We are the public postal operator and are tendering for vehicles for our parcel hubs, where staff now push totes on trolleys between stations. We need a self-driving vehicle with a roller conveyor on top, which takes a tote from one station and hands it to the next.

1. Quantity: 1,000 vehicles a year.
2. Load: one tote of 600 x 400 mm and up to 100 kg, arriving short side first. Stations stand along one side of the aisle, with their roller tops 370 mm above the floor. Transfer at 0.3 m/s.
3. A full tote that runs to the end of the lane at that speed must be stopped safely; allow 1,500 N. Whatever stops it must also bear a 500 N push by hand at its top.
4. The tote must not roll off in a curve, while waiting, or with the power off.
5. Travel at 1.2 m/s, and turn within a 1,150 mm circle.
6. At most 1,050 mm long, 720 mm wide and 250 kg empty.
7. Floors are level sealed concrete, with joints and dips of up to 5 mm.
8. One charge lasts an eight-hour shift, driving half the time. Recharging takes two hours at most.
9. People must be protected to ISO 3691-4, including someone lying in the way (test body 200 mm high). Emergency stops must be in reach at both ends.
10. Totes may be wet; drips must not reach the electrics.
11. One person must be able to push a dead vehicle aside, and to change a fuse in the aisle with hand tools.
12. Drives, battery, rollers and sensors must be catalogue items that our technicians can reorder by description.
13. The maker is a sheet-metal and welding company with an assembly line. Its welded frames come out within about 0.5 mm, and it has no machine that can mill a whole frame.

**Design reasoning**

### What a full tote asks

I expect 215 kg empty, so 315 kg laden. Rolling resistance at 2% is 62 N, and accelerating at 0.5 m/s² takes 158 N. A protective stop at 1.5 m/s² takes 472 N. The hardest load on the structure is the tote's 1,500 N, sideways and high above the wheels.

### A lane across the vehicle

| Choice | Taken | Alternative | Why it loses |
|---|---|---|---|
| Lane | across, between two cabinets | along the vehicle | two quarter turns at each station; it then blocks up to 1,050 mm of aisle, not 720 |
| Steering | two driven wheels at mid-length, four casters | one steered wheel, fixed axle 100 mm from the other end | even at 850 mm long and 600 wide, the far corner swings √(750² + 300²) = 808 mm: a 1.6 m circle |
| Drive wheels | sprung | fixed to the frame | over a 5 mm dip the casters carry the frame and the wheel hangs |
| Holding the tote | brake in the rollers | gate at the open side | a gate needs its own drive, and a place where the tote passes |

The lane is 506 mm wide, or 496 mm between its upper panels, so a 400 mm tote has 48 mm on each side. Each cabinet takes 172 mm, which makes the top 850 x 600 mm. Its rounded corners set the turning circle: 2 × (√(375² + 250²) + 50) = 1,001 mm.

### Keeping the wheels pressed down

Each gearmotor sits in a steel rocker that pivots 220 mm from the axle. A spring 380 mm from the pivot presses with 7 N/mm × 44 mm = 308 N, which gives 308 × 380/220 = 532 N at the wheel. The drive's own weight brings that to about 650 N. The rate at the wheel is 21 N/mm, so a 5 mm dip costs 105 N. Travel is 10 mm each way.

The pivot is only 60 mm above the floor. A braking force of 236 N per wheel therefore lifts off just 236 × 60/220 = 64 N. In a dip, the stop needs a grip of 236/(650 − 105 − 64) = 0.49.

### Wheel torque, link by link

- Needed: 220 N × 0.09 m / 2 = 10 N·m per wheel to accelerate, and 21 N·m to stop.
- Motor: 1.27 N·m × 20 × 0.95 = 24 N·m. At 1.2 m/s it turns at 2,550 rpm, below its 3,000.
- Reducer: rated at 60 N·m.
- Bearings: at full bump the wheel bears 860 N, 47.5 mm from the inner bearing. With 15.5 mm between the two, the outer one takes 860 × 47.5/15.5 = 2.6 kN. A side force of 430 N at the tread, half the load, raises that to 5.1 kN. A 6008 stands about 11 kN.

The motors make the stop. Their spring-applied brakes hold the vehicle afterwards, and stop it only if a drive or the power fails.

### Moving and holding the tote

Seven 54 mm rollers stand 85.5 mm apart with their tops at 370 mm. The middle one contains its motor, and six ribbed belts pass its turning outward. Its 2.5 N·m gives 93 N at the surface. A full tote needs about 80 N: 30 N of rolling resistance and 50 N to accelerate at 0.5 m/s². A 5 N·m spring-applied brake holds 185 N, against 50 N in a curve held to 0.5 m/s² sideways.

At the closed side a 42 x 10 mm bar stops the tote. Two M6 screws hold it in a pocket, whose cheeks take pushes along the vehicle. An outward push of 500 N acts 360 mm above the screws. The section through their holes is 28.8 × 10²/6 = 480 mm³, so the stress is 375 MPa. S355 would yield; wear steel of 450 HB, which yields at about 1,100 MPa, does not.

From the bar the load passes through a welded subframe, a 10 mm adapter plate and four 30 mm posts to the floor plate. The posts are stout, but the plates at their ends bend. In S355 I estimate first yield in the adapter plate at 1,650 N, which is little margin. It is therefore of S690QL, which yields at 1,650 × 690/355 = 3,207 N and, being no stiffer, draws no more of the bending. The floor plate may then yield first, and still has to be worked out.

### Seeing people under a low top

The safety scanner stands up through the rear deck and looks out below the conveyor, 203 mm above the floor. The vehicle travels with that end first and turns on the spot to go back. Its open side then faces away from the stations, so it must turn again for each transfer on the way back. The other way it only creeps onto its charger, at 0.1 m/s.

Stopping takes 1.2²/(2 × 1.5) = 0.48 m, and about 0.62 m with the response time. The scanner's field reaches 0.8 m. Its plane passes just over a 200 mm body, however. Only the obstacle sensor and the bumper find that, and the bumper finds it too late to avoid contact at speed. This is the price of the scanner's place above the deck. The scanner must therefore come down by its 40 mm standoffs, to 203 − 40 = 163 mm, and look out through a slot in the rear shell. The cover posts and leads in its view, and the lead beneath it, then have to move, and neither the slot nor the deck's opening round its head may let drips in.

### Energy and wiring

Driving laden takes 62 N × 1.2 m/s / 0.7 = 106 W, and the 24 V units take about 107 W through the converter. Driving half the time averages 160 W, or 1,280 Wh a shift. The 48 V, 30 Ah pack holds 1,440 Wh. At 30 A it charges in an hour plus the taper.

Motor cables make a loop at each rocker. One trunk rises into the front cabinet, and two leads into the rear one, for the radio and for the stop button on its lid; all three unplug when the top comes off, and one earth lead is unbolted. A raised rim and an overhanging lid keep drips out of the opening over pack and boards.

### Materials, and what each process asks

| Pieces | Material | Process | What it asks |
|---|---|---|---|
| Floor plate, webs, walls, shelves | S235, 8 and 10 mm | laser, weld | tabs that locate webs and walls |
| Rockers | S355, 24 mm | laser, mill | a piece small enough to mill by itself, like the stop bar's block |
| Adapter plate; subframe tubes | S690QL; S355 | laser; saw, drill | countersinks and access holes for bolts |
| Cabinets, lids, side beams | DC01, 2 mm | laser, bend, weld | flanges that carry captive nuts |
| End shells; fascias, decks | PC-ABS; ABS | injection moulding | draft and even walls |
| Wheel hubs; tyres | cast iron; TPU | sand casting, turning; moulded on, turned | a bore that centres the hub in the mould |
| Bumpers; their rails | EPDM; aluminium 6063 | rubber moulding; extrusion, bending | lips that hook behind the rail |
| Stop bar | wear steel 450 HB | laser | a flat bar with no bends |

Weld scatter is taken up where it matters. Pivot holes are reamed in line after welding, shims fill the rocker's fork, covers have oversize holes, and the hood's rear brackets are slotted. Motors, reducers, casters, rollers, belts, battery, sensors and safety relay are bought.

### Building and servicing

1. Weld and coat the chassis; fit bumper rails and casters.
2. Build each drive on the bench, lower it in, pin it and set its spring.
3. Fit posts, electrics and battery, then covers and adapter plate.
4. Build the conveyor, lower it onto two dowels and fasten eight M8 bolts between the rollers.
5. Add hood, stop bar and panels.

Four screws take off the rear fascia and bare every blade fuse. The battery is slower: the conveyor must come off first. The pack's own 35 A fuse waits for that too, and a way to it from outside would cut into the chassis. May it be changed in the workshop?

### Check against the brief

| Need | Verdict |
|---|---|
| 1,000 a year | not shown; cost and the line's hours per vehicle are still to be worked out |
| Tote, 370 mm height, 0.3 m/s | height met; 93 N against 80 N before belt losses, to be tested |
| 1,500 N blow | to be tested; the adapter plate yields at an estimated 3,207 N, and the floor plate is still to be worked out |
| 500 N by hand | met in the bar, 375 of about 1,100 MPa; plates to be worked out and tested |
| Tote held | met by calculation: the brake, which closes without power, holds 185 N against 50 N in a curve, and less while waiting on a level floor; belts to be tested |
| 1.2 m/s; turning circle | met: 2,550 of 3,000 rpm; 1,001 of 1,150 mm |
| Size and mass | met: 940 x about 652 mm, of 1,050 x 720 mm; 215 kg estimated, of 250 kg |
| 5 mm dips | travel met, 10 mm; grip of 0.49, and the small casters over joints, to be tested |
| Shift and recharge | to be tested; 1,280 of 1,440 Wh, and whether the 11% left covers starts, transfers and the pack's ageing is to be worked out; recharge about 1.5 of 2 h |
| ISO 3691-4 | missed for a person lying down; the rest to be tested |
| Emergency stops | met: one on each lid, 642 mm above the floor where ISO 13850 asks for at least 600 mm, because the one low at each end, at 97 mm, is out of reach for someone standing; all four are in series |
| Drips | to be tested, also at the scanner's slot |
| Dead vehicle | latching brake release, or any 24 V pack at a socket beside the fuses; about 42 N empty plus gear drag, to be tested |
| Fuse change | met for the blade fuses, four screws; missed for the 35 A fuse inside the pack |
| Catalogue items | each is described by type and rating, though some sensors without their size; a catalogue article for each still has to be named |
| Maker's limits | met: no whole frame is milled, and the covers' holes give 0.75 mm each way against 0.5 mm of weld scatter |

The model that follows still has the scanner above the deck. We can't release the vehicle until the scanner is put right, the floor plate is worked out, the tests above are passed, and the 35 A fuse and the other open points are settled.

design.py (build123d, millimetres) builds the pieces and their assembly, and ends with product, the parts list, where each made piece names the folder of its shop programs. Its other words: bodies: what moves as one, the first standing still; joins: how the copies of a body hold; joints: a tree, each at 0 in the pose drawn; stops: copies that meet at the end of a range; couples: gears, screws, belts and cables; rolls: how it runs on the floor; springs: their two ends; order: each copy with the way it comes from, and how far; show: about six seconds of the product at work; along: threaded on before the wire is fixed; carries: the load of its use; yearly: how many are made in a year; spec: the ratings, loads, sizes and flows of such a product; drives: what moves each axis; tools: tool points with their payload; harnesses: wires and cables with their ends, holds and runs, cut to length. Part 1 of 5:

FILE: design.py
"""Roller conveyor top AMR: a differential-drive base under a crosswise roller lane between two cabinets.

X points to the end with the screens (the front), Y left, Z up, from the floor midway between the drive wheels.
It travels scanner first, toward -X, and turns on the spot to go back; toward +X it only creeps onto its charger.
"""
import functools
import math

from build123d import *


# Plan of the base: a nose arc, two corner arcs, and sides that close in toward the ends
NOSE, HALF, CORNER, NOSE_R, SIDE_TAPER = 460, 315, 130, 900, 1.5
WALL, SEAM, GLUE = 3, 0.5, 0.1  # mouldings, the gap between two of them, and a bond line
BUMPER_T, BUMPER_TAIL, BUMPER_GROOVE = 13, 30, 4
TAPE_W, TAPE_T = 10, 4  # the switch in the bumper
HAT_W, HAT_FOOT, HAT_H, HAT_T = 22, 13, 3.4, 1.2  # the rail that the bumper's lips hook behind
HAT_HOLE, HAT_SINK, NOSE_RIVET, CORNER_RIVETS = 3.1, 5, 6, (40, 80)  # its rivets, and their angles on the arcs of the plan

# End shells: rows of height, nose, half width and corner radius
SHELL_Z, SHELL_WALL, LEDGE_Z, DECK_Z = 60, 4, 178, 181
SHELL_ROWS = [(SHELL_Z, NOSE, HALF, CORNER), (158, 457.5, 312.5, 127.5), (172, 453, 311.5, 126), (178.5, 448, 310, 124), (DECK_Z, 443, 307.5, 122)]
SHOULDER_ROWS = [(170, 453.5, 311.5, 126), (LEDGE_Z - WALL, 449.5, 310.5, 124.5)]  # less the wall, they give the inside of the shoulder
DECK_PLAN = (440, 305, 119.5)
LEDGE_PLAN, CUP_D, CUP_DEEP = (408, 284, 100), 12, 4  # ledge under the deck and its screw cups
PORT_W, PORT_H, PORT_Z, PORT_BACK, PORT_SLOPE = 106, 48, 130, 445, 3
FACET_ANGLE, FACET_DEEP, FACET_FRONT_Z, FACET_REAR_Z = 52, 2.2, 75, 92
LIGHT_X, LIGHT_TOP, LENS_T, LENS_ANGLE = 178, 81, 6, 60

# Fascias
FASCIA_HALF, FASCIA_TOP, FASCIA_R, FASCIA_RIM = 277, 141, 10, 7
FASCIA_PLAN = (461, 305, 98)
VEE_TOP, VEE_FOOT, VEE_Z = 110, 62, 96  # half widths and height of the notch under the port
BEVEL_W, BEVEL_DEEP, BEVEL_FADE = 12, 2, 8  # the shell slopes in to the fascia, and the slope runs out in the corners
POCKET_Y, POCKET_Z, POCKET_W, POCKET_H, POCKET_X = -180, 97, 132, 60, 417
DISPLAY, DISPLAY_RISE = (102, 54), 10
POCKET_PITCH, POCKET_WINDOW = 114, (96, 50)
WELL_Y, WELL_D, WELL_X = 195, 58, 422  # the stop button stands further out of its well than it travels
WELL_PITCH, BUTTON_HOLE = 44, 16.2
KEY_SEAT_D, KEY_SEATS = 22, [(x, y, z) for x, y in ((432, -212), (438, -184)) for z in (90, 116)]  # in the rear fascia; the first is the brake release
SCREW_WELL_D, SCREW_WELL_X, SCREW_WELL_YS, SCREW_WELL_Z = 11, 440, (-135, 135), 115
LIGHT_GAP_Y = 244  # the lights run in under the rear fascia's corners

# Decks: corners of the humps as x, y and radius
HUMP_Z, HUMP_LEAN, HUMP_EDGE = 222, 4, 10
FRONT_HUMP = [(-30, 279, 20), (45, 279, 25), (80, 298, 25), (350, 298, 35)]
REAR_HUMP = [(-30, 279, 20), (120, 279, 20), (210, 198, 20), (335, 188, 40)]
TRUNK_WAY, WAY_D = (300, -110), 25  # a cable rises straight into each cabinet, and is unplugged there to lift the top off
RADIO_WAY = (-TRUNK_WAY[0], TRUNK_WAY[1])
# the pack comes out through an opening in the decks and the adapter plate; its two tongues bare the charge plug and the power board
SERVICE_BACK, SERVICE_FRONT, SERVICE_HALF = -110, 246, 195
FRONT_TONGUE, REAR_TONGUE = (310, 75), (-188, 120)  # tip and half width
COAMING_T, COAMING_H, LID_EAVES, LID_LAP = 2.5, 10, 16, 9  # the rim round it, and how far the lid reaches past it
LID_PEG, LID_PEGS = 7, (FRONT_TONGUE[0] + LID_LAP + 4.5, REAR_TONGUE[0] - LID_LAP - 4.5)  # the lid drops in between two pegs
INSERT_D, INSERT_L, LID_SCREWS = 5, 8, [(x, y) for x in (SERVICE_FRONT + 7, SERVICE_BACK - 7) for y in (-165, 165)]
LAP_W, LAP_T, LAP_END = 10, 2.3, 264  # the front deck reaches under the rear one
BEZEL, BEZEL_T, BEZEL_SCREWS = (76, 100, 16), 1.5, (44, 82)  # the cover round the scanner
BEZEL_PILOT, BEZEL_BOSS = 2.3, 8

# Wheels and arches
WHEEL_D, WHEEL_W, TREAD, TRACK = 180, 40, 8, 606
TYRE_CROWN, TYRE_EDGE = 0.3, 3
AXLE_Z = WHEEL_D / 2
ARCH_R, ARCH_INNER, ARCH_Z, ARCH_Y, ARCH_FACE = 115, 99, 96, 281, 324
ARCH_SEAM_W, ARCH_SEAM_DEEP = 3, 0.8
EAR_X, EAR_Z = 126, 70
COVER_D, COVER_FLAT, COVER_RISE, COVER_PCD, COVER_SCREWS = 152, 133, 2, 145, 8
COVER_GROOVE, DIMPLE_D, DIMPLE_PCD = (2.6, 28), 4.5, 46  # width and angle of the grooves between the screws; dimples round the middle
MARKER_L, MARKER_W, MARKER_R, MARKER_SLOT = 38, 18, 46, (2, 24)
MARKER_PEGS, PEG_D = 20, 3
RIM_BORE, HUB_WEB, REBATE = 132, 10, 5
HUB_PILOT, HUB_PCD, HUB_BORE, HUB_BOLTS, HUB_PIN, PILOT_DEEP = 80, 63, 40, 4, 6, 3  # flange ISO 9409-1-63-4-M6

# Chassis
CLEARANCE, PLATE, SKIRT_T = 25, 8, 3
LOBES_FROM, LOBES_TO = CLEARANCE + 1, SHELL_Z - 1 - WALL
BUMPER_Z = (LOBES_FROM + LOBES_TO) / 2
LEAD_X, LEAD_HOLE = 295, 8  # the bumper's lead passes the skirt
FLOOR_Z = CLEARANCE + PLATE
TAB, TAB_DEEP, TAB_PLAY = 40, 6, 0.2
WEB_Y, WEB_TAB, WALL_X, WALL_TAB, WALL_TOP = 226, 150, 248, 225, 169
WALL_HALF, MOTOR_NOTCH, LOOM_Y, LOOM_Z = 296, 84, 203, 120
RIB_Y, RIB_TAB, SHELF_END, SHELF_HALF, SHELF_T = 44, 290, 370, 203, 10
WHEEL_GAP, CAMERA_HOLE = 94, 80
WHEEL_GAP_Y = WEB_Y + PLATE - 1  # the floor ends under the web, and leaves no ledge beside the reducer's flange
COVER_POST_D, COVER_POSTS = 12, [(185, -297), (423, -82), (423, 82), (185, 297)]
WEB_POSTS = [(75, side * (WEB_Y + PLATE / 2)) for side in (-1, 1)]
FRONT_POSTS, REAR_POSTS = (WEB_POSTS + [(WALL_X + PLATE / 2, side * y) for side in (-1, 1)] for y in (234, 110))  # under the decks
TUNNEL_HOLE, TUNNEL_Z = 40, 74  # the fuse box's leads pass under the rear shelf and through the cross wall
LUG_W, ARCH_LUG_W = 12, 20
FASCIA_LUGS = [(x - WALL, y + side * pitch / 2) for x, y, pitch in ((POCKET_X, POCKET_Y, POCKET_PITCH), (WELL_X, WELL_Y, WELL_PITCH)) for side in (-1, 1)]
KEY_LUG = FASCIA_LUGS[0]  # at the rear it backs the fascia behind the keys
REAR_LUGS, TALL_LUGS = [KEY_LUG, *FASCIA_LUGS[2:]], [(SCREW_WELL_X - WALL, y) for y in SCREW_WELL_YS]
RISER_D, RISERS = 30, [(276, -245), (276, 245), (-222, -155), (-222, 155)]
CASTER_X, CASTER_Y, CASTER_H, CASTER_D, CASTER_TRAIL, CASTER_PITCH, CASTER_PLATE, CASTER_SWING = 330, 160, 100, 75, 22, 60, 5, 134
PAD_L, PAD_W, PAD_R, PAD_T, PAD_Z = 750, 600, 110, 10, 252
PAD_WINDOW = (80, 290, 25, -305, 0)  # length, width, radius, middle

# Drives
PIVOT_X, PIVOT_Z = -220, 60  # low and far from the axle, so that driving and braking change the wheel's load little
PIVOT_D, BUSH_OD, BUSH_FLANGE, BUSH_L = 20, 23, 1.5, 11.5
SHIM_D, SHIM_T = 28, 1.2  # DIN 988; picked from 0.1 to 2 to suit the welded fork
ROCKER_Y, ROCKER_T, ROCKER_R, EYE_R, NOSE_H, WHEEL_TRAVEL = 246, 24, 62, 22, 20, 10
ROCKER_SWING = round(math.degrees(math.asin(WHEEL_TRAVEL / -PIVOT_X)), 1)
REDUCER_PILOT, REDUCER_PCD, REDUCER_OUT, REDUCER_BACK, RATIO = 90, 105, 53, 60, 20
MOTOR, MOTOR_PILOT, MOTOR_PCD, MOTOR_SHAFT, STATOR_L, BRAKE_L, ENCODER_L = 60, 50, 70, 14, 80, 32, 23  # 60 mm servo flange
MOTOR_CABLE, ENCODER_CABLE, GLAND_L = 9, 4.4, 10
HUB_Y = ROCKER_Y + REDUCER_OUT
RIM_IN, RIM_OUT = (TRACK - WHEEL_W) / 2 - HUB_Y, (TRACK + WHEEL_W) / 2 - HUB_Y
# each spring gives 530 N and 21 N/mm at its wheel, and leaves a third of the empty weight on the casters
# the rod stands 5.5 out of the cap on the free spring, and 22 at full droop, so the nut alone applies and lets off the preload
SPRING_X, SPRING_OD, SPRING_WIRE, SPRING_COILS, SPRING_FREE, SPRING_FITTED = 160, 40, 4, 8, 112, 68
SEAT_D, SEAT_T, SEAT_BORE, SEAT_PLUG, SPIGOT_D, SPIGOT_H = 40, 4, 18, 20, 31, 5  # the bore swings clear of the rod
ROD_D, ROD_L, JAM_NUT, BOSS_D, BOSS_L = 10, 190, 8.4, 32, 12
DROOP_BORE, DROOP_T, BUMP_D, BUMP_L = 20, 15.5, 25, 41  # the bump stop, 90 Shore A, ends the travel before the coils close
PIN_GRIP = ARCH_Y - WEB_Y
PRESS, RUN = 0.04, 0.04  # on the diameter of a shaft

# Electrics of the base
BATTERY, BATTERY_X, BATTERY_SHEET, STRAP_W, STRAP_Y, BATTERY_SCREW_Y = (160, 360, 172), 162, 2, 60, 186.5, 203
FOAM, FOAM_SQUEEZED, FOAM_Y = (50, 25, 6), 4, 160  # pads under the ends of the strap
STRAP_Z = FLOOR_Z + BATTERY_SHEET + BATTERY[2] + FOAM_SQUEEZED
STAND_HALF, STAND_W, STAND_TOP, STAND_FOOT, STAND_SCREWS = 56, 190, 150, 79, (142, 140)
CAMERA_PITCH = 30
TRAY_X, TRAY_L, TRAY_W, TRAY_T = -163, 162, 416, 8
TRAY_Z = FLOOR_Z + TRAY_T
TRAY_SCREWS = [(-235, 26), (-92, 26), (-92, -44), (-235, -44)]
DRIVER, DRIVER_X, DRIVER_Y = (112, 66, 34), -140, 172
CONVERTER, CONVERTER_AT = (140, 70, 35), (-163, -92)
CONTACTOR_AT, CONTACTOR_PITCH = (-180, -10), 62
COMPUTER, COMPUTER_AT = (104, 116, 36), (-313, -106)
RELAY, RELAY_AT = (104, 90, 24), (-313, 108)
IMU, IMU_AT = (56, 36, 20), (292, -72)
SOUNDER, SOUNDER_AT = (64, 44, 22), (296, 70)
UNIT_EAR = 6  # from a unit's end to its screw
SHELF_Z = CASTER_H + SHELF_T
BRACKET_X, BRACKET_SCREWS, PORT_PITCH = 421, [(340, -20), (340, 20)], 126
SCANNER_X, SCANNER_W, SCANNER_PITCH, SCANNER_STANDOFF = 378, 56, 68, 40
TALL_STANDOFF, STANDOFF = 50, 10
FUSE_FLANGE, FUSE_BODY, FUSE_WAYS, FUSE_PITCH, FUSE_STUDS, FUSE_LEDGE = (108, 30), (76, 24, 16), 8, 8.5, 58, (16, 6, 16)
FUSE_X, FUSE_Z, FUSE_HALF, FUSE_FOOT, FUSE_FOOT_SCREWS = 434, 77, 72, 412, [(421, -14), (421, 14)]  # right behind the rear fascia
RESCUE_Y, RESCUE_D = 63, 8  # the socket beside it
EARTH_STUD_L, EARTH_FLANGE, RING_T = 12, 1, 0.8  # M5 studs, masked from the powder, and the ring terminals on them
SHELF_EARTH, HOOD_EARTH, PLATE_EARTHS = (338, -108), (310, 540), [(-57, 452), (222, 540)]
DRAG_AT, DRAG_W, DRAG_T, DRAG_DROP = (385, -70), 20, 3, 20  # the strap that drains static; it passes the floor so far ahead of its screw
BRIDGE_XS, BRIDGE_W = (-165, 60), 20  # bars that carry the looms over the tray and past the battery
ISOLATOR_AT, ISOLATOR_D, ISOLATOR_DEEP, ISOLATOR_NECK, ISOLATOR_STUDS = (-298, 243), 46, 40, 22, 24
ISOLATOR_SCREWS, KNOB_Z, KNOB_SQUARE = [(-WALL_X - PLATE / 2, y) for y in (234, 266)], DECK_Z + 1, 6

# Circuit boards: size and place; each header's family, place, and nets from pin 1 on
BOARD_T, BOARD_MARGIN, BOARD_R, BOARD_HOLE = 1.6, 8, 3, 3.2
POWER_BOARD, POWER_BOARD_AT = (150, 90), (-163, 82)
MOTION_BOARD = (100, 176)
MIDDLE_POSTS = {POWER_BOARD: [(10, -38), (7, 39)], MOTION_BOARD: [(-27, -4), (27, -4)]}  # they take the push of the plugs
TOP_BOARD, TOP_BOARD_AT = (150, 100), (-145, 490)
BUS, SERIAL, RGB = "+24V GND CANH CANL", "+24V GND RS_A RS_B", "+24V RED GREEN BLUE"
SERVO, TRUNK = f"{BUS} STO ENABLE V_BRAKE HALT", f"{BUS} STOP_A2 STOP_A3 STOP_B2 STOP_B3 GND SAFE"
FRONT_STOP, REAR_STOP, KEY_NETS = "STOP_A0 STOP_A1 STOP_B0 STOP_B1", "STOP_A1 STOP_A2 STOP_B1 STOP_B2", "HOLD RELEASE GND POWER +24V RESET +24V MUTE"
HEADERS = {
    "Power board": {"J1": ("Mini-Fit", 26, -30, "GND PRE_IN"), "J2": ("M5 stud", -5, -32, "DRIVE"), "J3": ("XT60", -10, 34, "GND DRIVE"),
                    "J4": ("XT60", -52, -34, "GND DRIVE"), "J5": ("M5 stud", 66, 8, "GND"), "J6": ("JST XH", 14, 32, "PRE_OUT PRE_IN")},
    "Motion board": {"J1": ("Mini-Fit", -40, -18, "GND VIN"), "J2": ("JST XH", -40, 61, SERVO), "J3": ("JST XH", -40, -61, SERVO),
                     "J4": ("Micro-Fit", -40, 29, "FEED HOLD STOP_A0 BUMP_F STOP_B0 RESET +24V CANH WATCHDOG MIRROR SAFE "
                                                  "GND RELEASE BUMP_R V_BRAKE BRAKE HALT CANL STOP_A3 STO STOP_B3 ENABLE"),
                     "J5": ("JST XH", -40, 0, "ENABLE COIL +24V MIRROR"), "J6": ("JST XH", 40, -58, "CANH CANL GND POWER"),
                     "J7": ("Micro-Fit", -40, -36, "V_PC GND CANH CANL"),
                     "J8": ("Micro-Fit", 16, -77, f"{SERIAL} {BUS} BUMP_F GND"),
                     "J9": ("Micro-Fit", -16, -77, f"{REAR_STOP} {BUS} {RGB} BUMP_R GND"),
                     "J10": ("Micro-Fit", -20, 77, f"{RGB} {KEY_NETS}"), "J11": ("Nano-Fit", 0, 0, TRUNK),
                     "J12": ("Micro-Fit", 40, 56, f"{FRONT_STOP} +24V HORN"),
                     "J13": ("Mini-Fit", -18, -20, "VIN FEED HOLD +24V VIN V_PC RESCUE GND")},
    "Top board": {"J1": ("Nano-Fit", -42, -38, TRUNK), "J2": ("Micro-Fit", -64, -14, "SAFE GND RUN REVERSE SLOW FAULT"), "J3": ("Micro-Fit", -64, 14, SERIAL),
                  "J4": ("JST XH", 45, 38, RGB), "J5": ("JST PH", -40, 38, "STOP_A2 STOP_A3 STOP_B2 STOP_B3"),
                  "J6": ("Micro-Fit", 40, -38, " ".join(f"V_EYE GND EYE{k}" for k in range(1, 5)))},
}

# Top module
TOP_L, TOP_W, TOP_R, LID_Z, SKIN = 850, 600, 50, 620, 2
LANE, BEAM_Z = 253, 318  # half the lane's width; top of the side beams
BEAM_FLANGE = 12
RETURN_Y, LIP_Z, RELIEF = 276, 596, 5  # flanges round the cabinets' openings
PANEL_T, PANEL_Z, PANEL_TOP, PANEL_HALF, PANEL_Y = 5, 480, 611, 299, 286
UPPER_SCREWS = [(-PANEL_Y, 556), (-230, 604), (0, 604), (230, 604), (PANEL_Y, 556)]
LOWER_T, NOTCH_Z = 1.5, 412
COMB_Z, COMB_END_Z, COMB_GAP = 292, 355, 3
RETURN_W, RETURN_HALF = 20, 270  # the flange along the top of each lower panel
# standoffs hold the sensor panel off the belts: the comb is screwed to the lower row, inside the belts' loops, and the upper row backs it at the tote's height
PANEL_STANDOFF, PANEL_POSTS = 35, [(y, z) for z in (350, 415) for y in (-215, -43, 43, 215)]
COMB_SCREWS = PANEL_POSTS[:4]
REFLECTOR, REFLECTOR_RIM = (38, 30, 3), 5
THROUGH_SCREWS, FLANGE_SCREWS = ([(y, z) for y in (-PANEL_Y, PANEL_Y)] for z in (424, 458))
LOWER_SCREWS = THROUGH_SCREWS + FLANGE_SCREWS
HOOD_SCREWS = [(y, z) for y in (-PANEL_Y, PANEL_Y) for z in (382, 403)]
SENSOR_YS, WINDOW, WINDOW_Z = (-246, -82, 82, 246), (58, 27), 452
SENSOR_SHIFT = -10
SENSOR_X, SENSOR_PITCH = 273, 25.4
BAR_W, BAR_T, BAR_TOP, BAR_PITCH, BAR_SCREW_Z = 42, 10, 666, 20, 290
BAR_HEAD_HOLE = 12.5
BAR_Z, BAR_GAP, BAR_POCKET, BAR_PLAY = 256, 2, 8, 0.2  # its foot, its room behind the beam, and its pocket in the block
SCREEN, SCREEN_Z, SCREEN_GLASS = (150, 92, 6), 475, (100, 58)
SCREEN_CUT, CLAMP_PITCH = (138, 80), 90
BEACON_AT, BEACON_D, BEACON_HOLE, TOP_STOP_AT = (338, -210), 55, 22.3, (338, 210)
ANTENNAS, ANTENNA_L, STUB_L = [(-278, -285), (-278, -267)], 113, 14
ANTENNA_HOLE, SMA_D = 6.5, 6.35  # SMA bulkhead, 1/4-36
TUBE, TUBE_WALL, TUBE_R, TUBE_Y, TUBE_L, CROSS_XS, BLOCK = 30, 4, 6, 215, 830, (-400, -220, 220, 400), 60
FRAME_Z = PAD_Z + TUBE
TOP_BOLT_XS, DOWEL_X, DOWEL_D, DOWEL_SLIP = (-180, -60, 60, 180), 120, 8, 8.5
KEY_HOLE, RIVET_HOLE, RIVET_HEAD, RIVET_NECK, RIVET_L = 15, 9, 12, 5, 11.5
COATS = 0.2  # room for the powder on two faces
RAIL_X, REAR_RAIL_X, RAIL_T = LANE + SKIN + COATS, 290, 3  # the belts run between the rear rail and the sensor panel
RAIL_TOP, RAIL_FLANGE, RAIL_HALF, RAIL_FOOT_HALF, SLOT_TOP, SLOT_FLARE, RAIL_EAR = 441, 29, 295, 282, 356, 4, (274, 434)
HOOD_BRACKET_W, HOOD_BRACKET_X, HOOD_SLIDE = 20, 277, 4  # the hood is lowered so far aft, and slid up to the front rail
SILL_Y, SILL_LIP_Y, SILL_Z, SILL_START, SILL_END = 285.5, 273, 262, BLOCK / 2 + 2, 249
CROSS_SCREW_Y, GROMMET_Z, GROMMET_HOLE = 129, 308, 25
DUCT_W, DUCT_Z, DUCT_H = 76, 266, 30
FLOOR_SCREWS = [(x, y) for x in (310, 350) for y in (-TUBE_Y, TUBE_Y)]
CONTROL_X, CONTROL_HALF, CONTROL_TOP = 360, 240, 556
ROLLER_DRIVER, ROLLER_DRIVER_AT = (120, 70, 24), (140, 490)
RADIO, RADIO_AT, RADIO_GROMMET = (110, 80, 28), (-376, -120), (-316, RADIO_WAY[1])

# Rollers
ROLLERS, ROLLER_PITCH, ROLLER_Z, ROLLER_D, SLEEVE_T = 7, 85.5, 343, 54, 2  # the last roller runs clear of the stop bar
ROLLER_YS = [(k - ROLLERS // 2) * ROLLER_PITCH for k in range(ROLLERS)]
ROLLER_FROM, ROLLER_TO, RIM_D, RIM_T, AXLE_D = -244, 208, 52, 4, 15
ROLLER_WALL, PLUG_L, NECK_D, HEAD_L = 1.5, 16, 30, 42
AXLE_FLATS, FLAT_L, END_FLOAT, SLOT_PLAY = 12, 10, 1, 0.4
PULLEY_D, PULLEY_L, RIB_PITCH, GROOVES, GROOVE_DEEP, GROOVE_ROOT, GROOVE_ANGLE = 43, 24, 2.34, 9, 2, 0.5, 40  # ISO 9982 PJ
STUB_D, STUB_OUT, STUB_FLATS = 12, 13, 10  # the motor roller's cable end, M12 x 1
BELT_RIBS, BELT_BACK = 3, 1.5

UP = (Align.CENTER, Align.CENTER, Align.MIN)
DOWN = (Align.CENTER, Align.CENTER, Align.MAX)
X, Y, Z = Vector(1, 0, 0), Vector(0, 1, 0), Vector(0, 0, 1)
PITCH = {3: 0.5, 4: 0.7, 5: 0.8, 6: 1, 8: 1.25, 10: 1.5}  # ISO 261 coarse
CLEAR = {3: 3.4, 4: 4.5, 5: 5.5, 6: 6.6, 8: 9, 10: 11}  # ISO 273 medium
COARSE = {4: 5.5, 5: 6.5, 6: 7.5}  # holes that take up the scatter of weldments and bends
CLINCH = {3: (4.2, 6.3, 1.5), 4: (5.4, 7.9, 2), 5: (6.4, 8.7, 2)}  # self-clinching nuts: hole, body and height
SINK_D = 22.4  # ISO 10642 M10
POST_THREAD, RISER_THREAD, RIM_THREAD, BLOCK_THREAD = 10, 20, 7, 18  # depths of blind threads


# ---------------------------------------------------------------- sketches and features that pieces share

def polar(r, angle):
    return Vector(r * math.cos(math.radians(angle)), r * math.sin(math.radians(angle)))


def outline(points):
    """A sketch through corners (x, y) or (x, y, radius)."""
    marks = []
    for k, (x, y, *r) in enumerate(points):
        at = Vector(x, y)
        if not any(r):
            marks.append((at, None, at))
            continue
        back, on = ((Vector(*points[i % len(points)][:2]) - at).normalized() for i in (k - 1, k + 1))
        half = math.acos(back.dot(on)) / 2
        leg = r[0] / math.tan(half)
        marks.append((at + back * leg, at + (back + on).normalized() * (r[0] / math.sin(half) - r[0]), at + on * leg))
    with BuildSketch() as sketch:
        with BuildLine():
            for (_, _, last), (start, middle, end) in zip(marks[-1:] + marks, marks):
                Line(last, start)
                if middle is not None:
                    ThreePointArc(start, middle, end)
        make_face()
    face = sketch.face()
    return face if face.normal_at().Z > 0 else -face


def shifted(points, by, closed=True):
    """The same corners, moved to the left of their way."""
    moved = []
    for k, (x, y, *r) in enumerate(points):
        at = Vector(x, y)
        before = (at - Vector(*points[k - 1][:2])).normalized()
        after = (Vector(*points[(k + 1) % len(points)][:2]) - at).normalized()
        if not closed and k in (0, len(points) - 1):
            before = after = after if k == 0 else before
        to = at + Z.cross(before + after) * (by / (1 + before.dot(after)))
        moved.append((to.X, to.Y, r[0] - math.copysign(1, before.cross(after).Z) * by if any(r) else 0))
    return moved


def bent(points, t):
    """The section of a sheet that lies left of the points; a bend has one thickness inside, or the inside radius given."""
    face = [points[0]]
    for a, (x, y, *r), b in zip(points, points[1:], points[2:]):
        left = (Vector(x, y) - Vector(*a[:2])).cross(Vector(*b[:2]) - Vector(x, y)).Z > 0
        face.append((x, y, (r[0] if r else t) + t * left))
    face.append(points[-1])
    return outline(face + shifted(face, t, closed=False)[::-1])


def corner_arc(nose=NOSE, half=HALF, corner=CORNER):
    """The centre of the plan's front left corner, and the angle at which the nose arc meets it."""
    nose_r = NOSE_R - NOSE + nose
    angle = math.degrees(math.asin((half - corner) / (nose_r - corner)))
    return Vector(nose - nose_r, 0) + polar(nose_r - corner, angle), angle


def inset(by):
    return NOSE - by, HALF - by, CORNER - by


def plan(nose, half, corner, start=0):
    """One end of the base seen from above, from x = start to the nose."""
    centre, meet = corner_arc(nose, half, corner)
    a, b, c = (centre + polar(corner, angle) for angle in (meet, 50, 90 - SIDE_TAPER))
    d = Vector(start, c.Y + (c.X - start) * math.tan(math.radians(SIDE_TAPER)))
    right_a, right_b, right_c, right_d = (Vector(p.X, -p.Y) for p in (a, b, c, d))
    with BuildSketch() as sketch:
        with BuildLine():
            Polyline(c, d, right_d, right_c)
            ThreePointArc(right_c, right_b, right_a)
            ThreePointArc(right_a, (nose, 0), a)
            ThreePointArc(a, b, c)
        make_face()
    return sketch.face()


def lofted(sections, plane=Plane.XY):
    """A ruled solid through (height above the plane, face)."""
    return Solid.make_loft([(plane.offset(h) * face).outer_wire() for h, face in sections], ruled=True)


def plan_loft(rows, start=0):
    return lofted([(z, plan(*sizes, start)) for z, *sizes in rows])


def oblong(w, h, r, x=0, y=0):
    return outline([(x - w / 2, y - h / 2, r), (x + w / 2, y - h / 2, r), (x + w / 2, y + h / 2, r), (x - w / 2, y + h / 2, r)])


def turned(points):
    """A solid of revolution about Z from corners (radius, z)."""
    with BuildPart() as part:
        with BuildSketch(Plane.XZ):
            add(outline(points))
        revolve(axis=Axis.Z)
    return part.part


def facing(at, z, x=None):
    """A place whose Z axis points along z."""
    return Location(Plane(origin=at, x_dir=x, z_dir=z))


def holes(d, places, plane=Plane.XY):
    """Through holes square to a plane."""
    with Locations(*[plane.location * Pos(u, v) for u, v in places]):
        Hole(d / 2)


def tapped(d, depth, places):
    """Blind threads under the places, drilled four pitches deeper."""
    core = (d - PITCH[d]) / 2
    tool = turned([(0, 0), (0, -depth - 4 * PITCH[d] - 0.6 * core), (core, -depth - 4 * PITCH[d]), (core, -depth), (d / 2, -depth), (d / 2, 0)])
    with Locations(*places):
        add(tool, mode=Mode.SUBTRACT)


def grid(dx, dy, x=0, y=0):
    """The corners of a rectangle, or the ends of a line, about (x, y)."""
    return sorted({(x + i * dx / 2, y + j * dy / 2) for i in (-1, 1) for j in (-1, 1)})


def ring_of(pcd, count, start=0):
    return [tuple(polar(pcd / 2, start + k * 360 / count))[:2] for k in range(count)]


def turned_about(places):
    return [(-x, -y) for x, y in places]


def both_ends(places):
    return places + turned_about(places)


def both_sides(corners):
    """The corners of a plan that is symmetric about X, from those of its left half."""
    return [(x, -y, r) for x, y, r in corners] + corners[::-1]


def ear_holes(size, at=(0, 0)):
    return grid(size[0] - 2 * UNIT_EAR, 0, *at)


def board_holes(size, at=(0, 0)):
    return grid(size[0] - 2 * BOARD_MARGIN, size[1] - 2 * BOARD_MARGIN, *at) + [(at[0] + x, at[1] + y) for x, y in MIDDLE_POSTS.get(size, [])]


def tube(outer, bore, length):
    with BuildPart() as part:
        Cylinder(outer / 2, length, align=UP)
        Hole(bore / 2)
    return part.part


# ---------------------------------------------------------------- skin of the base

def arch_outline(r, foot=SHELL_Z, splay=0.0):
    """A round arch about the wheel, in X and Z."""
    spring = polar(r, splay)
    toe = spring.X + (ARCH_Z + spring.Y - foot) * math.tan(math.radians(splay))
    with BuildSketch() as sketch:
        with BuildLine():
            Polyline((-spring.X, ARCH_Z + spring.Y), (-toe, foot), (toe, foot), (spring.X, ARCH_Z + spring.Y))
            ThreePointArc((spring.X, ARCH_Z + spring.Y), (0, ARCH_Z + r), (-spring.X, ARCH_Z + spring.Y))
        make_face()
    return sketch.face()


def arch_rooms():
    """What shells and decks leave free for the two arches."""
    gap = arch_outline(ARCH_R + 2 * SEAM, 0, 1)
    return [lofted([(side * (ARCH_Y - SEAM), gap), (side * (ARCH_FACE + 10), gap)], Plane.XZ) for side in (-1, 1)]


def fascia_prism(grow, foot, lit=False):
    """The fascia's outline seen from ahead, drawn along X with its draft."""
    end_z = LIGHT_TOP if lit else foot
    left = [(LIGHT_GAP_Y, foot), (LIGHT_GAP_Y, LIGHT_TOP, 1)] if lit else []
    left += [(FASCIA_HALF + (FASCIA_TOP - end_z) / 60, end_z), (FASCIA_HALF, FASCIA_TOP, FASCIA_R), (VEE_TOP, FASCIA_TOP, FASCIA_R), (VEE_FOOT, VEE_Z, FASCIA_R)]
    corners = left + [(-y, *rest) for y, *rest in left[::-1]]
    return lofted([(x, outline(shifted(corners, -grow - draft))) for x, draft in ((NOSE - 90, 0.8), (NOSE + 10, -0.4))], Plane.YZ)


def port_funnel(grow, back=PORT_BACK, front=NOSE + 5):
    """The recess in the middle of each end; it narrows inward."""
    def section(x):
        less = 2 * (PORT_SLOPE * (NOSE - x) / (NOSE - PORT_BACK) - grow)
        return x, oblong(PORT_W - less, PORT_H - less, 7 - less / 2, 0, PORT_Z)
    return lofted([section(back), section(front)], Plane.YZ)


def shell_room(wall=SHELL_WALL):
    (z0, *foot), (z1, *waist) = SHELL_ROWS[:2]
    (z2, *knee), (_, *shoulder) = SHOULDER_ROWS
    under = LEDGE_Z - WALL * wall / SHELL_WALL
    rows = ((z0 - 1, foot), (z1 - 1, waist), (z2, knee), (under, shoulder), (under + 0.6, LEDGE_PLAN))
    return plan_loft([(z, *(size - wall for size in sizes)) for z, sizes in rows], -5)


def light_notch():
    corners = [(LIGHT_X - 2, 0), (NOSE - 50, 0), (NOSE - 50, LIGHT_TOP), (LIGHT_X, LIGHT_TOP, 3)]
    return lofted([(y, outline(corners)) for y in (-ARCH_FACE - 10, ARCH_FACE + 10)], Plane.XZ)


def shell_lean(z):
    return (NOSE - SHELL_ROWS[1][1]) * (z - SHELL_Z) / (SHELL_ROWS[1][0] - SHELL_Z)


def on_nose(y, z, deep=0):
    """A point so deep under the shell's nose."""
    return Vector(NOSE - NOSE_R + math.sqrt((NOSE_R - shell_lean(z) - deep) ** 2 - y**2), y, z)


def fascia_bevel():
    """What the bevel takes off a shell, along the fascia's top and down the sides of its notch."""
    def row(part):
        z, deep = FASCIA_TOP + part * BEVEL_W, 1 - part
        nose, half, corner = inset(shell_lean(z))
        return z, nose - deep * BEVEL_DEEP, half, corner - deep * BEVEL_FADE
    inward = Vector(VEE_Z - FASCIA_TOP, VEE_TOP - VEE_FOOT).normalized() * BEVEL_W
    crest = Vector(VEE_TOP + VEE_FOOT, FASCIA_TOP + VEE_Z) / 2 + inward
    a, b, c = on_nose(VEE_FOOT, VEE_Z, BEVEL_DEEP), on_nose(VEE_TOP, FASCIA_TOP, BEVEL_DEEP), on_nose(crest.X, crest.Y)
    flank = Plane(a, z_dir=(b - a).cross(c - a))
    with BuildPart() as chip:
        with Locations((NOSE + 5, 0, VEE_Z - 1)):
            Box(90, FASCIA_HALF - FASCIA_R, FASCIA_TOP + BEVEL_W + 2 - VEE_Z, align=(Align.MAX, Align.MIN, Align.MIN))
        split(bisect_by=flank)
        add(plan_loft([row(-4), row(2)]), mode=Mode.SUBTRACT)
        mirror(about=Plane.XZ)
    return chip.part


@functools.cache
def end_shell(facet_z):
    outer = plan_loft(SHELL_ROWS)
    centre, _ = corner_arc()
    facet = centre + polar(CORNER - shell_lean(facet_z) - FACET_DEEP, FACET_ANGLE)
    with BuildPart() as shell:
        add(outer)
        add(shell_room() - port_funnel(WALL), mode=Mode.SUBTRACT)
        add(port_funnel(0, PORT_BACK - 1), mode=Mode.SUBTRACT)
        add(plan_loft([(z, *(size + more for size in DECK_PLAN)) for z, more in ((LEDGE_Z, SEAM), (DECK_Z + 1, SEAM + 0.2))], -5),
            mode=Mode.SUBTRACT)  # the deck's seat
        add(plan_loft([(z, *(size + more for size in LEDGE_PLAN)) for z, more in ((LEDGE_Z - 5, 0), (DECK_Z, 0.3))], -5), mode=Mode.SUBTRACT)
        add([*arch_rooms(), fascia_prism(0, 0)], mode=Mode.SUBTRACT)
        add(fascia_bevel(), mode=Mode.SUBTRACT)
        with Locations(*[Pos(facet.X, side * facet.Y, facet_z) * Rot(0, 0, side * FACET_ANGLE) * Rot(0, -0.7, 0) for side in (-1, 1)]):
            Box(10, 70, 110, align=(Align.MIN, Align.CENTER, Align.MIN), mode=Mode.SUBTRACT)  # a flat leads into each end of the fascia
        with Locations(*[(x, y, LEDGE_Z) for x, y in COVER_POSTS]):
            Cone(CUP_D / 2 + 2, CUP_D / 2 + 3, CUP_DEEP + WALL, align=DOWN)
            Cone(CUP_D / 2 - 0.5, CUP_D / 2, CUP_DEEP, align=DOWN, mode=Mode.SUBTRACT)
        holes(COARSE[5], COVER_POSTS)
    return shell.part


def make_front_shell():
    return end_shell(FACET_FRONT_Z)


def make_rear_shell():
    with BuildPart() as shell:
        add(end_shell(FACET_REAR_Z))
        add(light_notch(), mode=Mode.SUBTRACT)
    return shell.part


def well(d, at, grow):
    deep = NOSE + 10 - at[0] + grow
    return Solid.make_cone(d / 2 + grow, d / 2 + grow + deep / 30, deep, Plane(Vector(at) - X * grow, z_dir=X))


def front_pockets(grow):
    """The display's pocket and the stop button's well."""
    def pocket(x):
        more = 2 * grow + (x - POCKET_X) / 25
        return x, oblong(POCKET_W + more, POCKET_H + more, 4 + more / 2, POCKET_Y, POCKET_Z)
    return [lofted([pocket(POCKET_X - grow), pocket(NOSE + 10)], Plane.YZ), well(WELL_D, (WELL_X, WELL_Y, POCKET_Z), grow)]


def rear_pockets(grow):
    """The wells of the stop button and of two screws, and the keys' seats."""
    return [well(WELL_D, (WELL_X, WELL_Y, POCKET_Z), grow), *[well(SCREW_WELL_D, (SCREW_WELL_X, y, SCREW_WELL_Z), grow) for y in SCREW_WELL_YS],
            *[well(KEY_SEAT_D, at, grow) for at in KEY_SEATS]]


def fascia_body(pockets, less, foot):
    front = Solid.extrude(plan(*(size - less for size in FASCIA_PLAN)), Z * DECK_Z)
    return (fascia_prism(-SEAM - less, foot, pockets is rear_pockets) & front) - pockets(less)


def behind_fascia():
    return Solid.extrude(plan(*inset(FASCIA_RIM)), Z * DECK_Z)


def fascia_skin(pockets):
    with BuildPart() as skin:
        add(fascia_body(pockets, 0, SHELL_Z + SEAM))
        add(fascia_body(pockets, WALL, SHELL_Z - 20), mode=Mode.SUBTRACT)
        add(behind_fascia() - pockets(WALL + 1), mode=Mode.SUBTRACT)
        holes(BUTTON_HOLE, [(WELL_Y, POCKET_Z)], Plane.YZ)
        holes(COARSE[4], grid(WELL_PITCH, 0, WELL_Y, POCKET_Z), Plane.YZ)
    return skin.part


def make_fascia():
    with BuildPart() as fascia:
        add(fascia_skin(front_pockets))
        extrude(Plane.YZ.offset(POCKET_X) * oblong(*POCKET_WINDOW, 2, POCKET_Y, POCKET_Z), amount=-WALL, mode=Mode.SUBTRACT)
        holes(COARSE[4], grid(POCKET_PITCH, 0, POCKET_Y, POCKET_Z), Plane.YZ)
    return fascia.part


def make_rear_fascia():
    """Four screws take it off, and bare the fuses."""
    x, y = KEY_LUG
    with BuildPart() as fascia:
        add(fascia_skin(rear_pockets))
        rib = lofted([(x + COATS, oblong(1.6, 14, 0.5, y, POCKET_Z)), (NOSE, oblong(3, 16, 0.5, y, POCKET_Z))], Plane.YZ)
        add(rib & fascia_body(rear_pockets, WALL / 2, SHELL_Z))  # it bears on a lug when a key is pressed
        holes(BUTTON_HOLE, [seat[1:] for seat in KEY_SEATS], Plane.YZ)
        holes(COARSE[4], [(y, SCREW_WELL_Z) for y in SCREW_WELL_YS], Plane.YZ)
    return fascia.part


def hump(corners, less):
    """The raised part of a deck, or the room in it."""
    foot = LEDGE_Z - less
    with BuildPart() as body:
        extrude(Plane.XY.offset(foot) * outline(shifted(both_sides(corners), less)), amount=HUMP_Z - LEDGE_Z, taper=HUMP_LEAN)
        fillet(body.faces().sort_by(Axis.Z)[-1].edges(), HUMP_EDGE - less)
    return body.part


DECK_SEAM = Plane((SEAM / 2, 0, LEDGE_Z), z_dir=(1, 0, -0.015))
COAMING_Z, LID_HALF = HUMP_Z + COAMING_H, SERVICE_HALF + COAMING_T + SKIN


def service_plan(ends, sides, tongue, r):
    """The service opening, grown at its ends, at its sides and round its tongues."""
    def end(x, tip, neck, way):
        x, neck = x + way * ends, neck + tongue
        return [(x, SERVICE_HALF + sides, r), (x, neck, 28 - tongue), (tip + way * tongue, neck, 12 + tongue)]
    return outline(both_sides(end(SERVICE_BACK, *REAR_TONGUE, -1)[::-1] + end(SERVICE_FRONT, *FRONT_TONGUE, 1)))


def service_loft(end, *rows):
    return end * lofted([(z, service_plan(more, more, more, 4 + more)) for z, more in rows])


def deck(corners, posts, openings, end):
    """The openings are given as in the robot; end turns them into the piece's place."""
    with BuildPart() as cover:
        extrude(Plane.XY.offset(LEDGE_Z) * plan(*DECK_PLAN), amount=WALL)
        add(hump(corners, 0))
        add([hump(corners, WALL), *arch_rooms()], mode=Mode.SUBTRACT)
        add(service_loft(end, (HUMP_Z, COAMING_T), (COAMING_Z, COAMING_T - 0.2)))
        with Locations(*[end * Pos(x, 0, COAMING_Z) for x in LID_PEGS]):
            Cone(LID_PEG / 2, LID_PEG / 2 - 0.2, COAMING_H, align=DOWN)
        with Locations(*[end * Pos(x, y, COAMING_Z) for x, y in LID_SCREWS]):
            Cone(INSERT_D + 0.5, INSERT_D + 0.3, COAMING_H, align=DOWN)
            Hole(INSERT_D / 2, INSERT_L + 1)
        add(service_loft(end, (HUMP_Z - 2 * WALL, 0.1), (HUMP_Z - WALL / 2, 0), (COAMING_Z + 1, 0.2)), mode=Mode.SUBTRACT)
        split(bisect_by=DECK_SEAM)
        holes(COARSE[4], posts)
        for d, places in openings:
            holes(d, places, Plane(end))
    return cover.part


def make_front_deck():
    top = HUMP_Z - WALL - COATS
    lap = outline([(-LAP_W, top - LAP_T), (WALL, top - LAP_T, 1), (WALL + SEAM, top + 1), (1, top + 1), (1, top), (-LAP_W, top)])
    with BuildPart() as cover:
        add(deck(FRONT_HUMP, FRONT_POSTS, [(RISER_D + 2, RISERS[:2]), (WAY_D, [TRUNK_WAY])], Rot(0, 0, 0)))
        add([lofted([(side * y, lap) for y in (SERVICE_HALF + 1, LAP_END)], Plane.XZ) for side in (-1, 1)])
    return cover.part


def make_rear_deck():
    hole = SCANNER_W + 4
    with BuildPart() as cover:
        add(deck(REAR_HUMP, REAR_POSTS, [(RISER_D + 2, RISERS[2:]), (WAY_D, [RADIO_WAY]), (ISOLATOR_NECK + 4, [ISOLATOR_AT])], Rot(0, 0, 180)))
        extrude(oblong(hole, hole, 6, SCANNER_X), amount=HUMP_Z, mode=Mode.SUBTRACT)  # the scanner stands through it
        with Locations(*[(x, y, DECK_Z) for x, y in grid(*BEZEL_SCREWS, SCANNER_X)]):
            Cone(3, 3.2, WALL + BEZEL_BOSS, align=DOWN)
            Hole(BEZEL_PILOT / 2, BEZEL_BOSS + 1)
    return cover.part


def make_service_lid():
    """It lies on the decks' rim and overhangs it all round, so that drips from the load run off outside."""
    low = HUMP_Z + 1
    with BuildPart() as sheet:
        extrude(Plane.YZ * bent([(-LID_HALF, low), (-LID_HALF, COAMING_Z), (LID_HALF, COAMING_Z), (LID_HALF, low)], SKIN), amount=NOSE, both=True)
        extrude(service_plan(LID_EAVES, LID_EAVES, LID_LAP, 2), amount=PAD_Z, mode=Mode.INTERSECT)
        holes(COARSE[4], LID_SCREWS)
    return sheet.part


def make_scanner_cover():
    with BuildPart() as sheet:
        extrude(oblong(*BEZEL), amount=BEZEL_T)
        extrude(oblong(SCANNER_W + 2, SCANNER_W + 2, 6), amount=BEZEL_T, mode=Mode.SUBTRACT)
        holes(CLEAR[3], grid(*BEZEL_SCREWS))
    return sheet.part


def arch_body(less, foot):
    """The arch's hood, or the room in it; it faces -Y."""
    return lofted([(y, arch_outline(r - less, z)) for y, r, z in ((ARCH_Y - less, ARCH_R + SEAM, foot), (ARCH_FACE - less, ARCH_R, foot + SEAM))], Plane.XZ)


def make_wheel_arch():
    with BuildPart() as arch:
        add(arch_body(0, SHELL_Z))
        chamfer(arch.faces().sort_by(Axis.Y)[0].edges().sort_by(Axis.Z)[1:], 2)
        flanks = [(ARCH_SEAM_W / 2 - 0.4, -ARCH_Y), (ARCH_SEAM_W / 2 + 0.1, -ARCH_FACE)]
        slab = Solid.extrude(Plane.XY.offset(ARCH_Z) * outline(flanks + [(-x, y) for x, y in flanks[::-1]]), Z * 2 * ARCH_R)
        add(slab - arch_body(ARCH_SEAM_DEEP, 0), mode=Mode.SUBTRACT)  # the seam at the crown
        for side in (-1, 1):
            extrude(Plane.XZ.offset(ARCH_Y) * oblong(22, 16, 1, side * (EAR_X - 3), EAR_Z), amount=WALL)
        add(arch_body(WALL, 0), mode=Mode.SUBTRACT)
        extrude(Plane.XZ * arch_outline(ARCH_INNER, 0), amount=ARCH_FACE, dir=-Y, mode=Mode.SUBTRACT)
        holes(COARSE[4], grid(2 * EAR_X, 0, 0, EAR_Z), Plane.XZ.offset(ARCH_Y))
    return arch.part


def bumper_band(points, tail=BUMPER_TAIL):
    """A section (distance outside the skirt, height) run round one end of the base."""
    centre, meet = corner_arc()
    r, last = CORNER - SKIRT_T, 90 - SIDE_TAPER

    def section(about, radius, angle):
        return Plane(about + polar(radius, angle), x_dir=polar(1, angle), z_dir=polar(1, angle - 90)) * outline(points)
    nose_centre = Vector(NOSE - NOSE_R, 0)
    with BuildPart() as band:
        revolve(section(centre, r, meet), Axis(centre, Z), last - meet)
        extrude(section(centre, r, last), amount=tail, dir=polar(1, last + 90))
        mirror(about=Plane.XZ)
        revolve(section(nose_centre, NOSE_R - SKIRT_T, -meet), Axis(nose_centre, Z), 2 * meet)
    return band.part


def about_bumper(upper):
    """A section that is symmetric about the bumper's middle, from its upper half."""
    return [(out, BUMPER_Z + z, *r) for out, z, *r in upper] + [(out, BUMPER_Z - z, *r) for out, z, *r in upper[::-1] if z]


def hat_rivets(outside):
    """Places so far outside the skirt, facing outward."""
    rays = [(Vector(NOSE - NOSE_R, 0), NOSE_R, NOSE_RIVET), *[(corner_arc()[0], CORNER, angle) for angle in CORNER_RIVETS]]
    left = [(about + polar(r - SKIRT_T + outside, angle), angle) for about, r, angle in rays]
    return [facing((at.X, side * at.Y, BUMPER_Z), polar(1, side * angle)) for at, angle in left for side in (-1, 1)]


HAT_TAIL, HAT_SEAT, LOBE_H = BUMPER_TAIL - WALL - 1, COATS + HAT_T, LOBES_TO - BUMPER_Z
HAT = about_bumper([(COATS, HAT_FOOT / 2), (HAT_H - HAT_T, HAT_FOOT / 2), (HAT_H - HAT_T, HAT_W / 2), (HAT_H, HAT_W / 2), (HAT_H, HAT_FOOT / 2 - HAT_T),
                    (HAT_SEAT, HAT_FOOT / 2 - HAT_T)])
BUMPER_HOLLOW = about_bumper([(-1, HAT_FOOT / 2 + SEAM), (HAT_H - HAT_T, HAT_FOOT / 2 + SEAM), (HAT_H - HAT_T, LOBE_H - WALL), (BUMPER_T - WALL, LOBE_H - WALL, 3),
                              (BUMPER_T - WALL, 4.5, 1), (HAT_SEAT + TAPE_T + SEAM, 1, 0.5)])


def make_bumper_rail():
    with BuildPart() as rail:
        add(bumper_band(HAT, HAT_TAIL))
        with Locations(*hat_rivets(HAT_SEAT)):
            CounterSinkHole(HAT_HOLE / 2, HAT_SINK / 2, HAT_H, counter_sink_angle=90)
        holes(LEAD_HOLE, [(LEAD_X, BUMPER_Z)], Plane.XZ)
    return rail.part


def make_bumper():
    """Two hollow lobes give way, and the rib between them presses the tape switch; its lips hook behind the rail, and its tails are closed."""
    lobes = about_bumper([(BUMPER_T, LOBE_H, 6), (BUMPER_T, 3, 4), (BUMPER_T - BUMPER_GROOVE, 0, 1)])
    with BuildPart() as bumper:
        add(bumper_band([(GLUE, LOBES_FROM), (GLUE, LOBES_TO + WALL), (4, LOBES_TO + WALL, 1), (4, LOBES_TO, 1), *lobes]))
        add(bumper_band(BUMPER_HOLLOW, BUMPER_TAIL - WALL), mode=Mode.SUBTRACT)
    return bumper.part


def side_strip(outside, t, start, turn):
    """A strip in plan that runs along the left side and some degrees into the corner."""
    centre, _ = corner_arc()
    last = 90 - SIDE_TAPER
    run = ((centre + polar(CORNER, last)).X - start) / math.cos(math.radians(SIDE_TAPER))
    rims = [[centre + polar(CORNER + out, last - k * turn / 2) for k in range(3)] for out in (outside, outside - t)]
    with BuildSketch() as sketch:
        with BuildLine():
            Polyline(rims[0][0], *(rim[0] + polar(run, last + 90) for rim in rims), rims[1][0])
            Line(rims[0][2], rims[1][2])
            for rim in rims:
                ThreePointArc(*rim)
        make_face()
    return sketch.face()


def make_light_lens():
    with BuildPart() as lens:
        extrude(side_strip(1, LENS_T, LIGHT_X + 2, LENS_ANGLE), amount=(LIGHT_TOP - SHELL_Z) / 2 - GLUE, both=True)
    return lens.part


def make_tyre():
    r = WHEEL_D / 2
    return turned([(r - TREAD, RIM_IN), (r - TYRE_CROWN, RIM_IN, TYRE_EDGE), (r, (RIM_IN + RIM_OUT) / 2), (r - TYRE_CROWN, RIM_OUT, TYRE_EDGE),
                   (r - TREAD, RIM_OUT)])

def make_wheel_cover():
    r, flat = COVER_D / 2, COVER_FLAT / 2
    with BuildPart() as cover:
        add(turned([(0, COVER_RISE), (flat - 1.5, COVER_RISE), (flat + 0.5, 0), (r, 0), (r, WALL, 1), (flat + 2, WALL, 1), (flat, WALL + COVER_RISE, 1),
                    (0, WALL + COVER_RISE)]))
        holes(CLEAR[3], ring_of(COVER_PCD, COVER_SCREWS, 180 / COVER_SCREWS))
        holes(PEG_D + 2 * GLUE, grid(0, MARKER_PEGS, 0, MARKER_R))
        middle, half = COVER_PCD / 2, COVER_GROOVE[0] / 2
        groove = Plane.XZ * outline([(middle - half + 0.2, WALL - 1), (middle + half - 0.2, WALL - 1), (middle + half, WALL), (middle - half, WALL)])
        for k in range(COVER_SCREWS):
            revolve(Rot(0, 0, k * 360 / COVER_SCREWS - COVER_GROOVE[1] / 2) * groove, Axis.Z, COVER_GROOVE[1], mode=Mode.SUBTRACT)
        with Locations(*[(x, y, WALL + COVER_RISE) for x, y in [(0, 0), *ring_of(DIMPLE_PCD, 3, 90)]]):
            Cone(DIMPLE_D / 2 - 0.6, DIMPLE_D / 2, 0.8, align=DOWN, mode=Mode.SUBTRACT)
    return cover.part


def make_wheel_marker():
    with BuildPart() as marker:
        extrude(oblong(MARKER_W, MARKER_L, 7), amount=2)
        fillet(marker.edges().group_by(Axis.Z)[-1], 0.8)
        extrude(Plane.XY.offset(2) * oblong(*MARKER_SLOT, 0.8), amount=-0.5, taper=10, mode=Mode.SUBTRACT)
        with Locations(*grid(0, MARKER_PEGS)):
            Cylinder(PEG_D / 2, WALL, align=DOWN)
    return marker.part


# ---------------------------------------------------------------- skin of the top

FLANGE_NUTS, LIP_NUTS = FLANGE_SCREWS + [UPPER_SCREWS[0], UPPER_SCREWS[-1]], UPPER_SCREWS[1:-1]


def cabinet_shell():
    x, y = TOP_L / 2, TOP_W / 2
    with BuildPart() as shell:
        section = bent([(LANE, -RETURN_Y), (LANE, -y), (x, -y, TOP_R - SKIN), (x, y, TOP_R - SKIN), (LANE, y), (LANE, RETURN_Y)], SKIN)
        extrude(Plane.XY.offset(PAD_Z) * section, amount=LID_Z - SKIN - PAD_Z)
        for low, high in ((PAD_Z, BEAM_Z), (LIP_Z - SEAM, LID_Z)):  # the flanges stop at the side beams and at the lid's lip
            with Locations((LANE, 0, low)):
                Box(2 * RELIEF, TOP_W, high - low, align=UP, mode=Mode.SUBTRACT)
        for d, places in ((CLINCH[4][0], FLANGE_NUTS), (COARSE[4], THROUGH_SCREWS), (COARSE[5], HOOD_SCREWS)):
            with Locations(*[facing((LANE, y, z), -X) for y, z in places]):
                Hole(d / 2, SKIN)
    return shell.part


def make_front_cabinet():
    with BuildPart() as shell:
        add(cabinet_shell())
        extrude(Plane.YZ.offset(TOP_L / 2) * oblong(*SCREEN_CUT, 2, 0, SCREEN_Z), amount=-SKIN, mode=Mode.SUBTRACT)
    return shell.part


def make_rear_cabinet():
    return cabinet_shell()


def lid(openings):
    x, y = TOP_L / 2, TOP_W / 2
    with BuildPart() as sheet:
        extrude(Plane.XZ * bent([(x, LID_Z), (LANE, LID_Z), (LANE, LIP_Z)], SKIN), amount=y, both=True)
        extrude(outline([(0, -y), (x, -y, TOP_R), (x, y, TOP_R), (0, y)]), amount=LID_Z, mode=Mode.INTERSECT)
        holes(CLINCH[4][0], LIP_NUTS, Plane.YZ.offset(LANE))
        for d, places in openings:
            holes(d, places, Plane.XY.offset(LID_Z))
    return sheet.part


def make_front_lid():
    return lid([(BEACON_HOLE, [BEACON_AT]), (BUTTON_HOLE, [TOP_STOP_AT])])


def make_rear_lid():
    return lid([(ANTENNA_HOLE, [(-x, -y) for x, y in ANTENNAS]), (BUTTON_HOLE, [TOP_STOP_AT])])


def beam(section):
    with BuildPart() as sheet:
        extrude(Plane.YZ * bent(section, SKIN), amount=LANE + RELIEF, both=True)
    return sheet.part


def make_left_beam():
    """A channel, for it faces the stations."""
    y = TOP_W / 2
    return beam([(y - BEAM_FLANGE, PAD_Z), (y, PAD_Z), (y, BEAM_Z), (y - BEAM_FLANGE, BEAM_Z)])


def make_right_beam():
    """The heads of the stop bar's screws stand free in it."""
    y = -TOP_W / 2
    with BuildPart() as sheet:
        add(beam([(y, BEAM_Z), (y, PAD_Z), (y + BEAM_FLANGE, PAD_Z)]))
        holes(BAR_HEAD_HOLE, grid(BAR_PITCH, 0, 0, BAR_SCREW_Z), Plane.XZ.offset(-y))
        extrude(oblong(BLOCK + 3 * HOOD_SLIDE, 2 * BEAM_FLANGE, 2, 0, y + RELIEF + BEAM_FLANGE), amount=BEAM_Z, mode=Mode.SUBTRACT)  # it passes the stop block
    return sheet.part


def make_stop_bar():
    half = BAR_W / 2
    with BuildPart() as bar:
        extrude(outline([(-half, BAR_Z), (half, BAR_Z), (half, BAR_TOP, 10), (-half, BAR_TOP, 10)]), amount=BAR_T)
        holes(CLEAR[6], grid(BAR_PITCH, 0, 0, BAR_SCREW_Z))
    return bar.part


def make_upper_panel():
    with BuildPart() as panel:
        extrude(oblong(2 * PANEL_HALF, PANEL_TOP - PANEL_Z, 2, 0, (PANEL_TOP + PANEL_Z) / 2), amount=PANEL_T)
        holes(CLEAR[4], UPPER_SCREWS)
    return panel.part


def lower_panel(*foot):
    """Its back lies on the XY plane; a flange along its top turns into the cabinet"""
    top = PANEL_Z - SEAM
    left = [*foot, (RETURN_Y, NOTCH_Z, 2), (PANEL_HALF, NOTCH_Z, 2), (PANEL_HALF, top, 2), (RETURN_HALF + 2, top), (RETURN_HALF + 2, top - RELIEF)]
    with BuildPart() as panel:
        extrude(outline(left + [(-y, *rest) for y, *rest in left[::-1]]), amount=LOWER_T)
        extrude(Plane.YZ * bent([(top - RELIEF, 0), (top - LOWER_T, 0), (top - LOWER_T, -RETURN_W)], LOWER_T), amount=RETURN_HALF, both=True)
        holes(CLEAR[4], LOWER_SCREWS)
    return panel.part


def make_sensor_panel():
    """The rear lower panel; a comb round the rollers' necks shuts the belts into the cabinet"""
    r, last = NECK_D / 2 + COMB_GAP, ROLLER_YS[-1]
    with BuildPart() as panel:
        add(lower_panel((last, COMB_Z), (last, COMB_END_Z), (RETURN_Y, COMB_END_Z)))
        with BuildSketch():
            with Locations(*[(y, COMB_Z) for y in ROLLER_YS]):
                SlotCenterToCenter(2 * (ROLLER_Z - COMB_Z), 2 * r, rotation=90)
            add([oblong(*WINDOW, 2, y, WINDOW_Z) for y in SENSOR_YS])
        extrude(amount=LOWER_T, mode=Mode.SUBTRACT)
        holes(COARSE[4], COMB_SCREWS)
    return panel.part


def make_guard_panel():
    """The front lower panel; its edge keeps the axles in their slots, and the reflectors lie behind it"""
    wide, high = (side - 2 * REFLECTOR_RIM for side in REFLECTOR[:2])
    with BuildPart() as panel:
        add(lower_panel((RETURN_Y, ROLLER_Z + AXLE_D / 2 + SLOT_PLAY)))
        extrude([oblong(wide, high, 2, -y - SENSOR_SHIFT, WINDOW_Z) for y in SENSOR_YS], amount=LOWER_T, mode=Mode.SUBTRACT)
    return panel.part


# ---------------------------------------------------------------- chassis weldment

def plate(points, t=PLATE, drilled=()):
    with BuildPart() as part:
        extrude(outline(points), amount=t)
        for d, places in drilled:
            holes(d, places)
    return part.part


def tab(at):
    return [(at - TAB / 2, FLOOR_Z), (at - TAB / 2, FLOOR_Z - TAB_DEEP), (at + TAB / 2, FLOOR_Z - TAB_DEEP), (at + TAB / 2, FLOOR_Z)]


def notch(at, wide, floor):
    return [(at + wide / 2, WALL_TOP, 4), (at + wide / 2, floor, 15), (at - wide / 2, floor, 15), (at - wide / 2, WALL_TOP, 4)]


BATTERY_SCREWS, STRAP_POSTS = grid(STRAP_W, 2 * BATTERY_SCREW_Y, BATTERY_X), grid(0, 2 * STRAP_Y, BATTERY_X)
SPRING_RODS = grid(0, 2 * ROCKER_Y + ROCKER_T, SPRING_X)
TOP_BOLTS = [(x, y) for y in (-TUBE_Y, TUBE_Y) for x in TOP_BOLT_XS]
WEB_THREADS = (*BRIDGE_XS, -WEB_POSTS[0][0], WEB_POSTS[0][0])
WALL_THREADS = sorted({y for _, y in FRONT_POSTS[2:] + REAR_POSTS[2:] + turned_about(ISOLATOR_SCREWS)})
DOWELS = grid(0, 2 * TUBE_Y, DOWEL_X)  # both ahead of the middle: the top seats one way round only
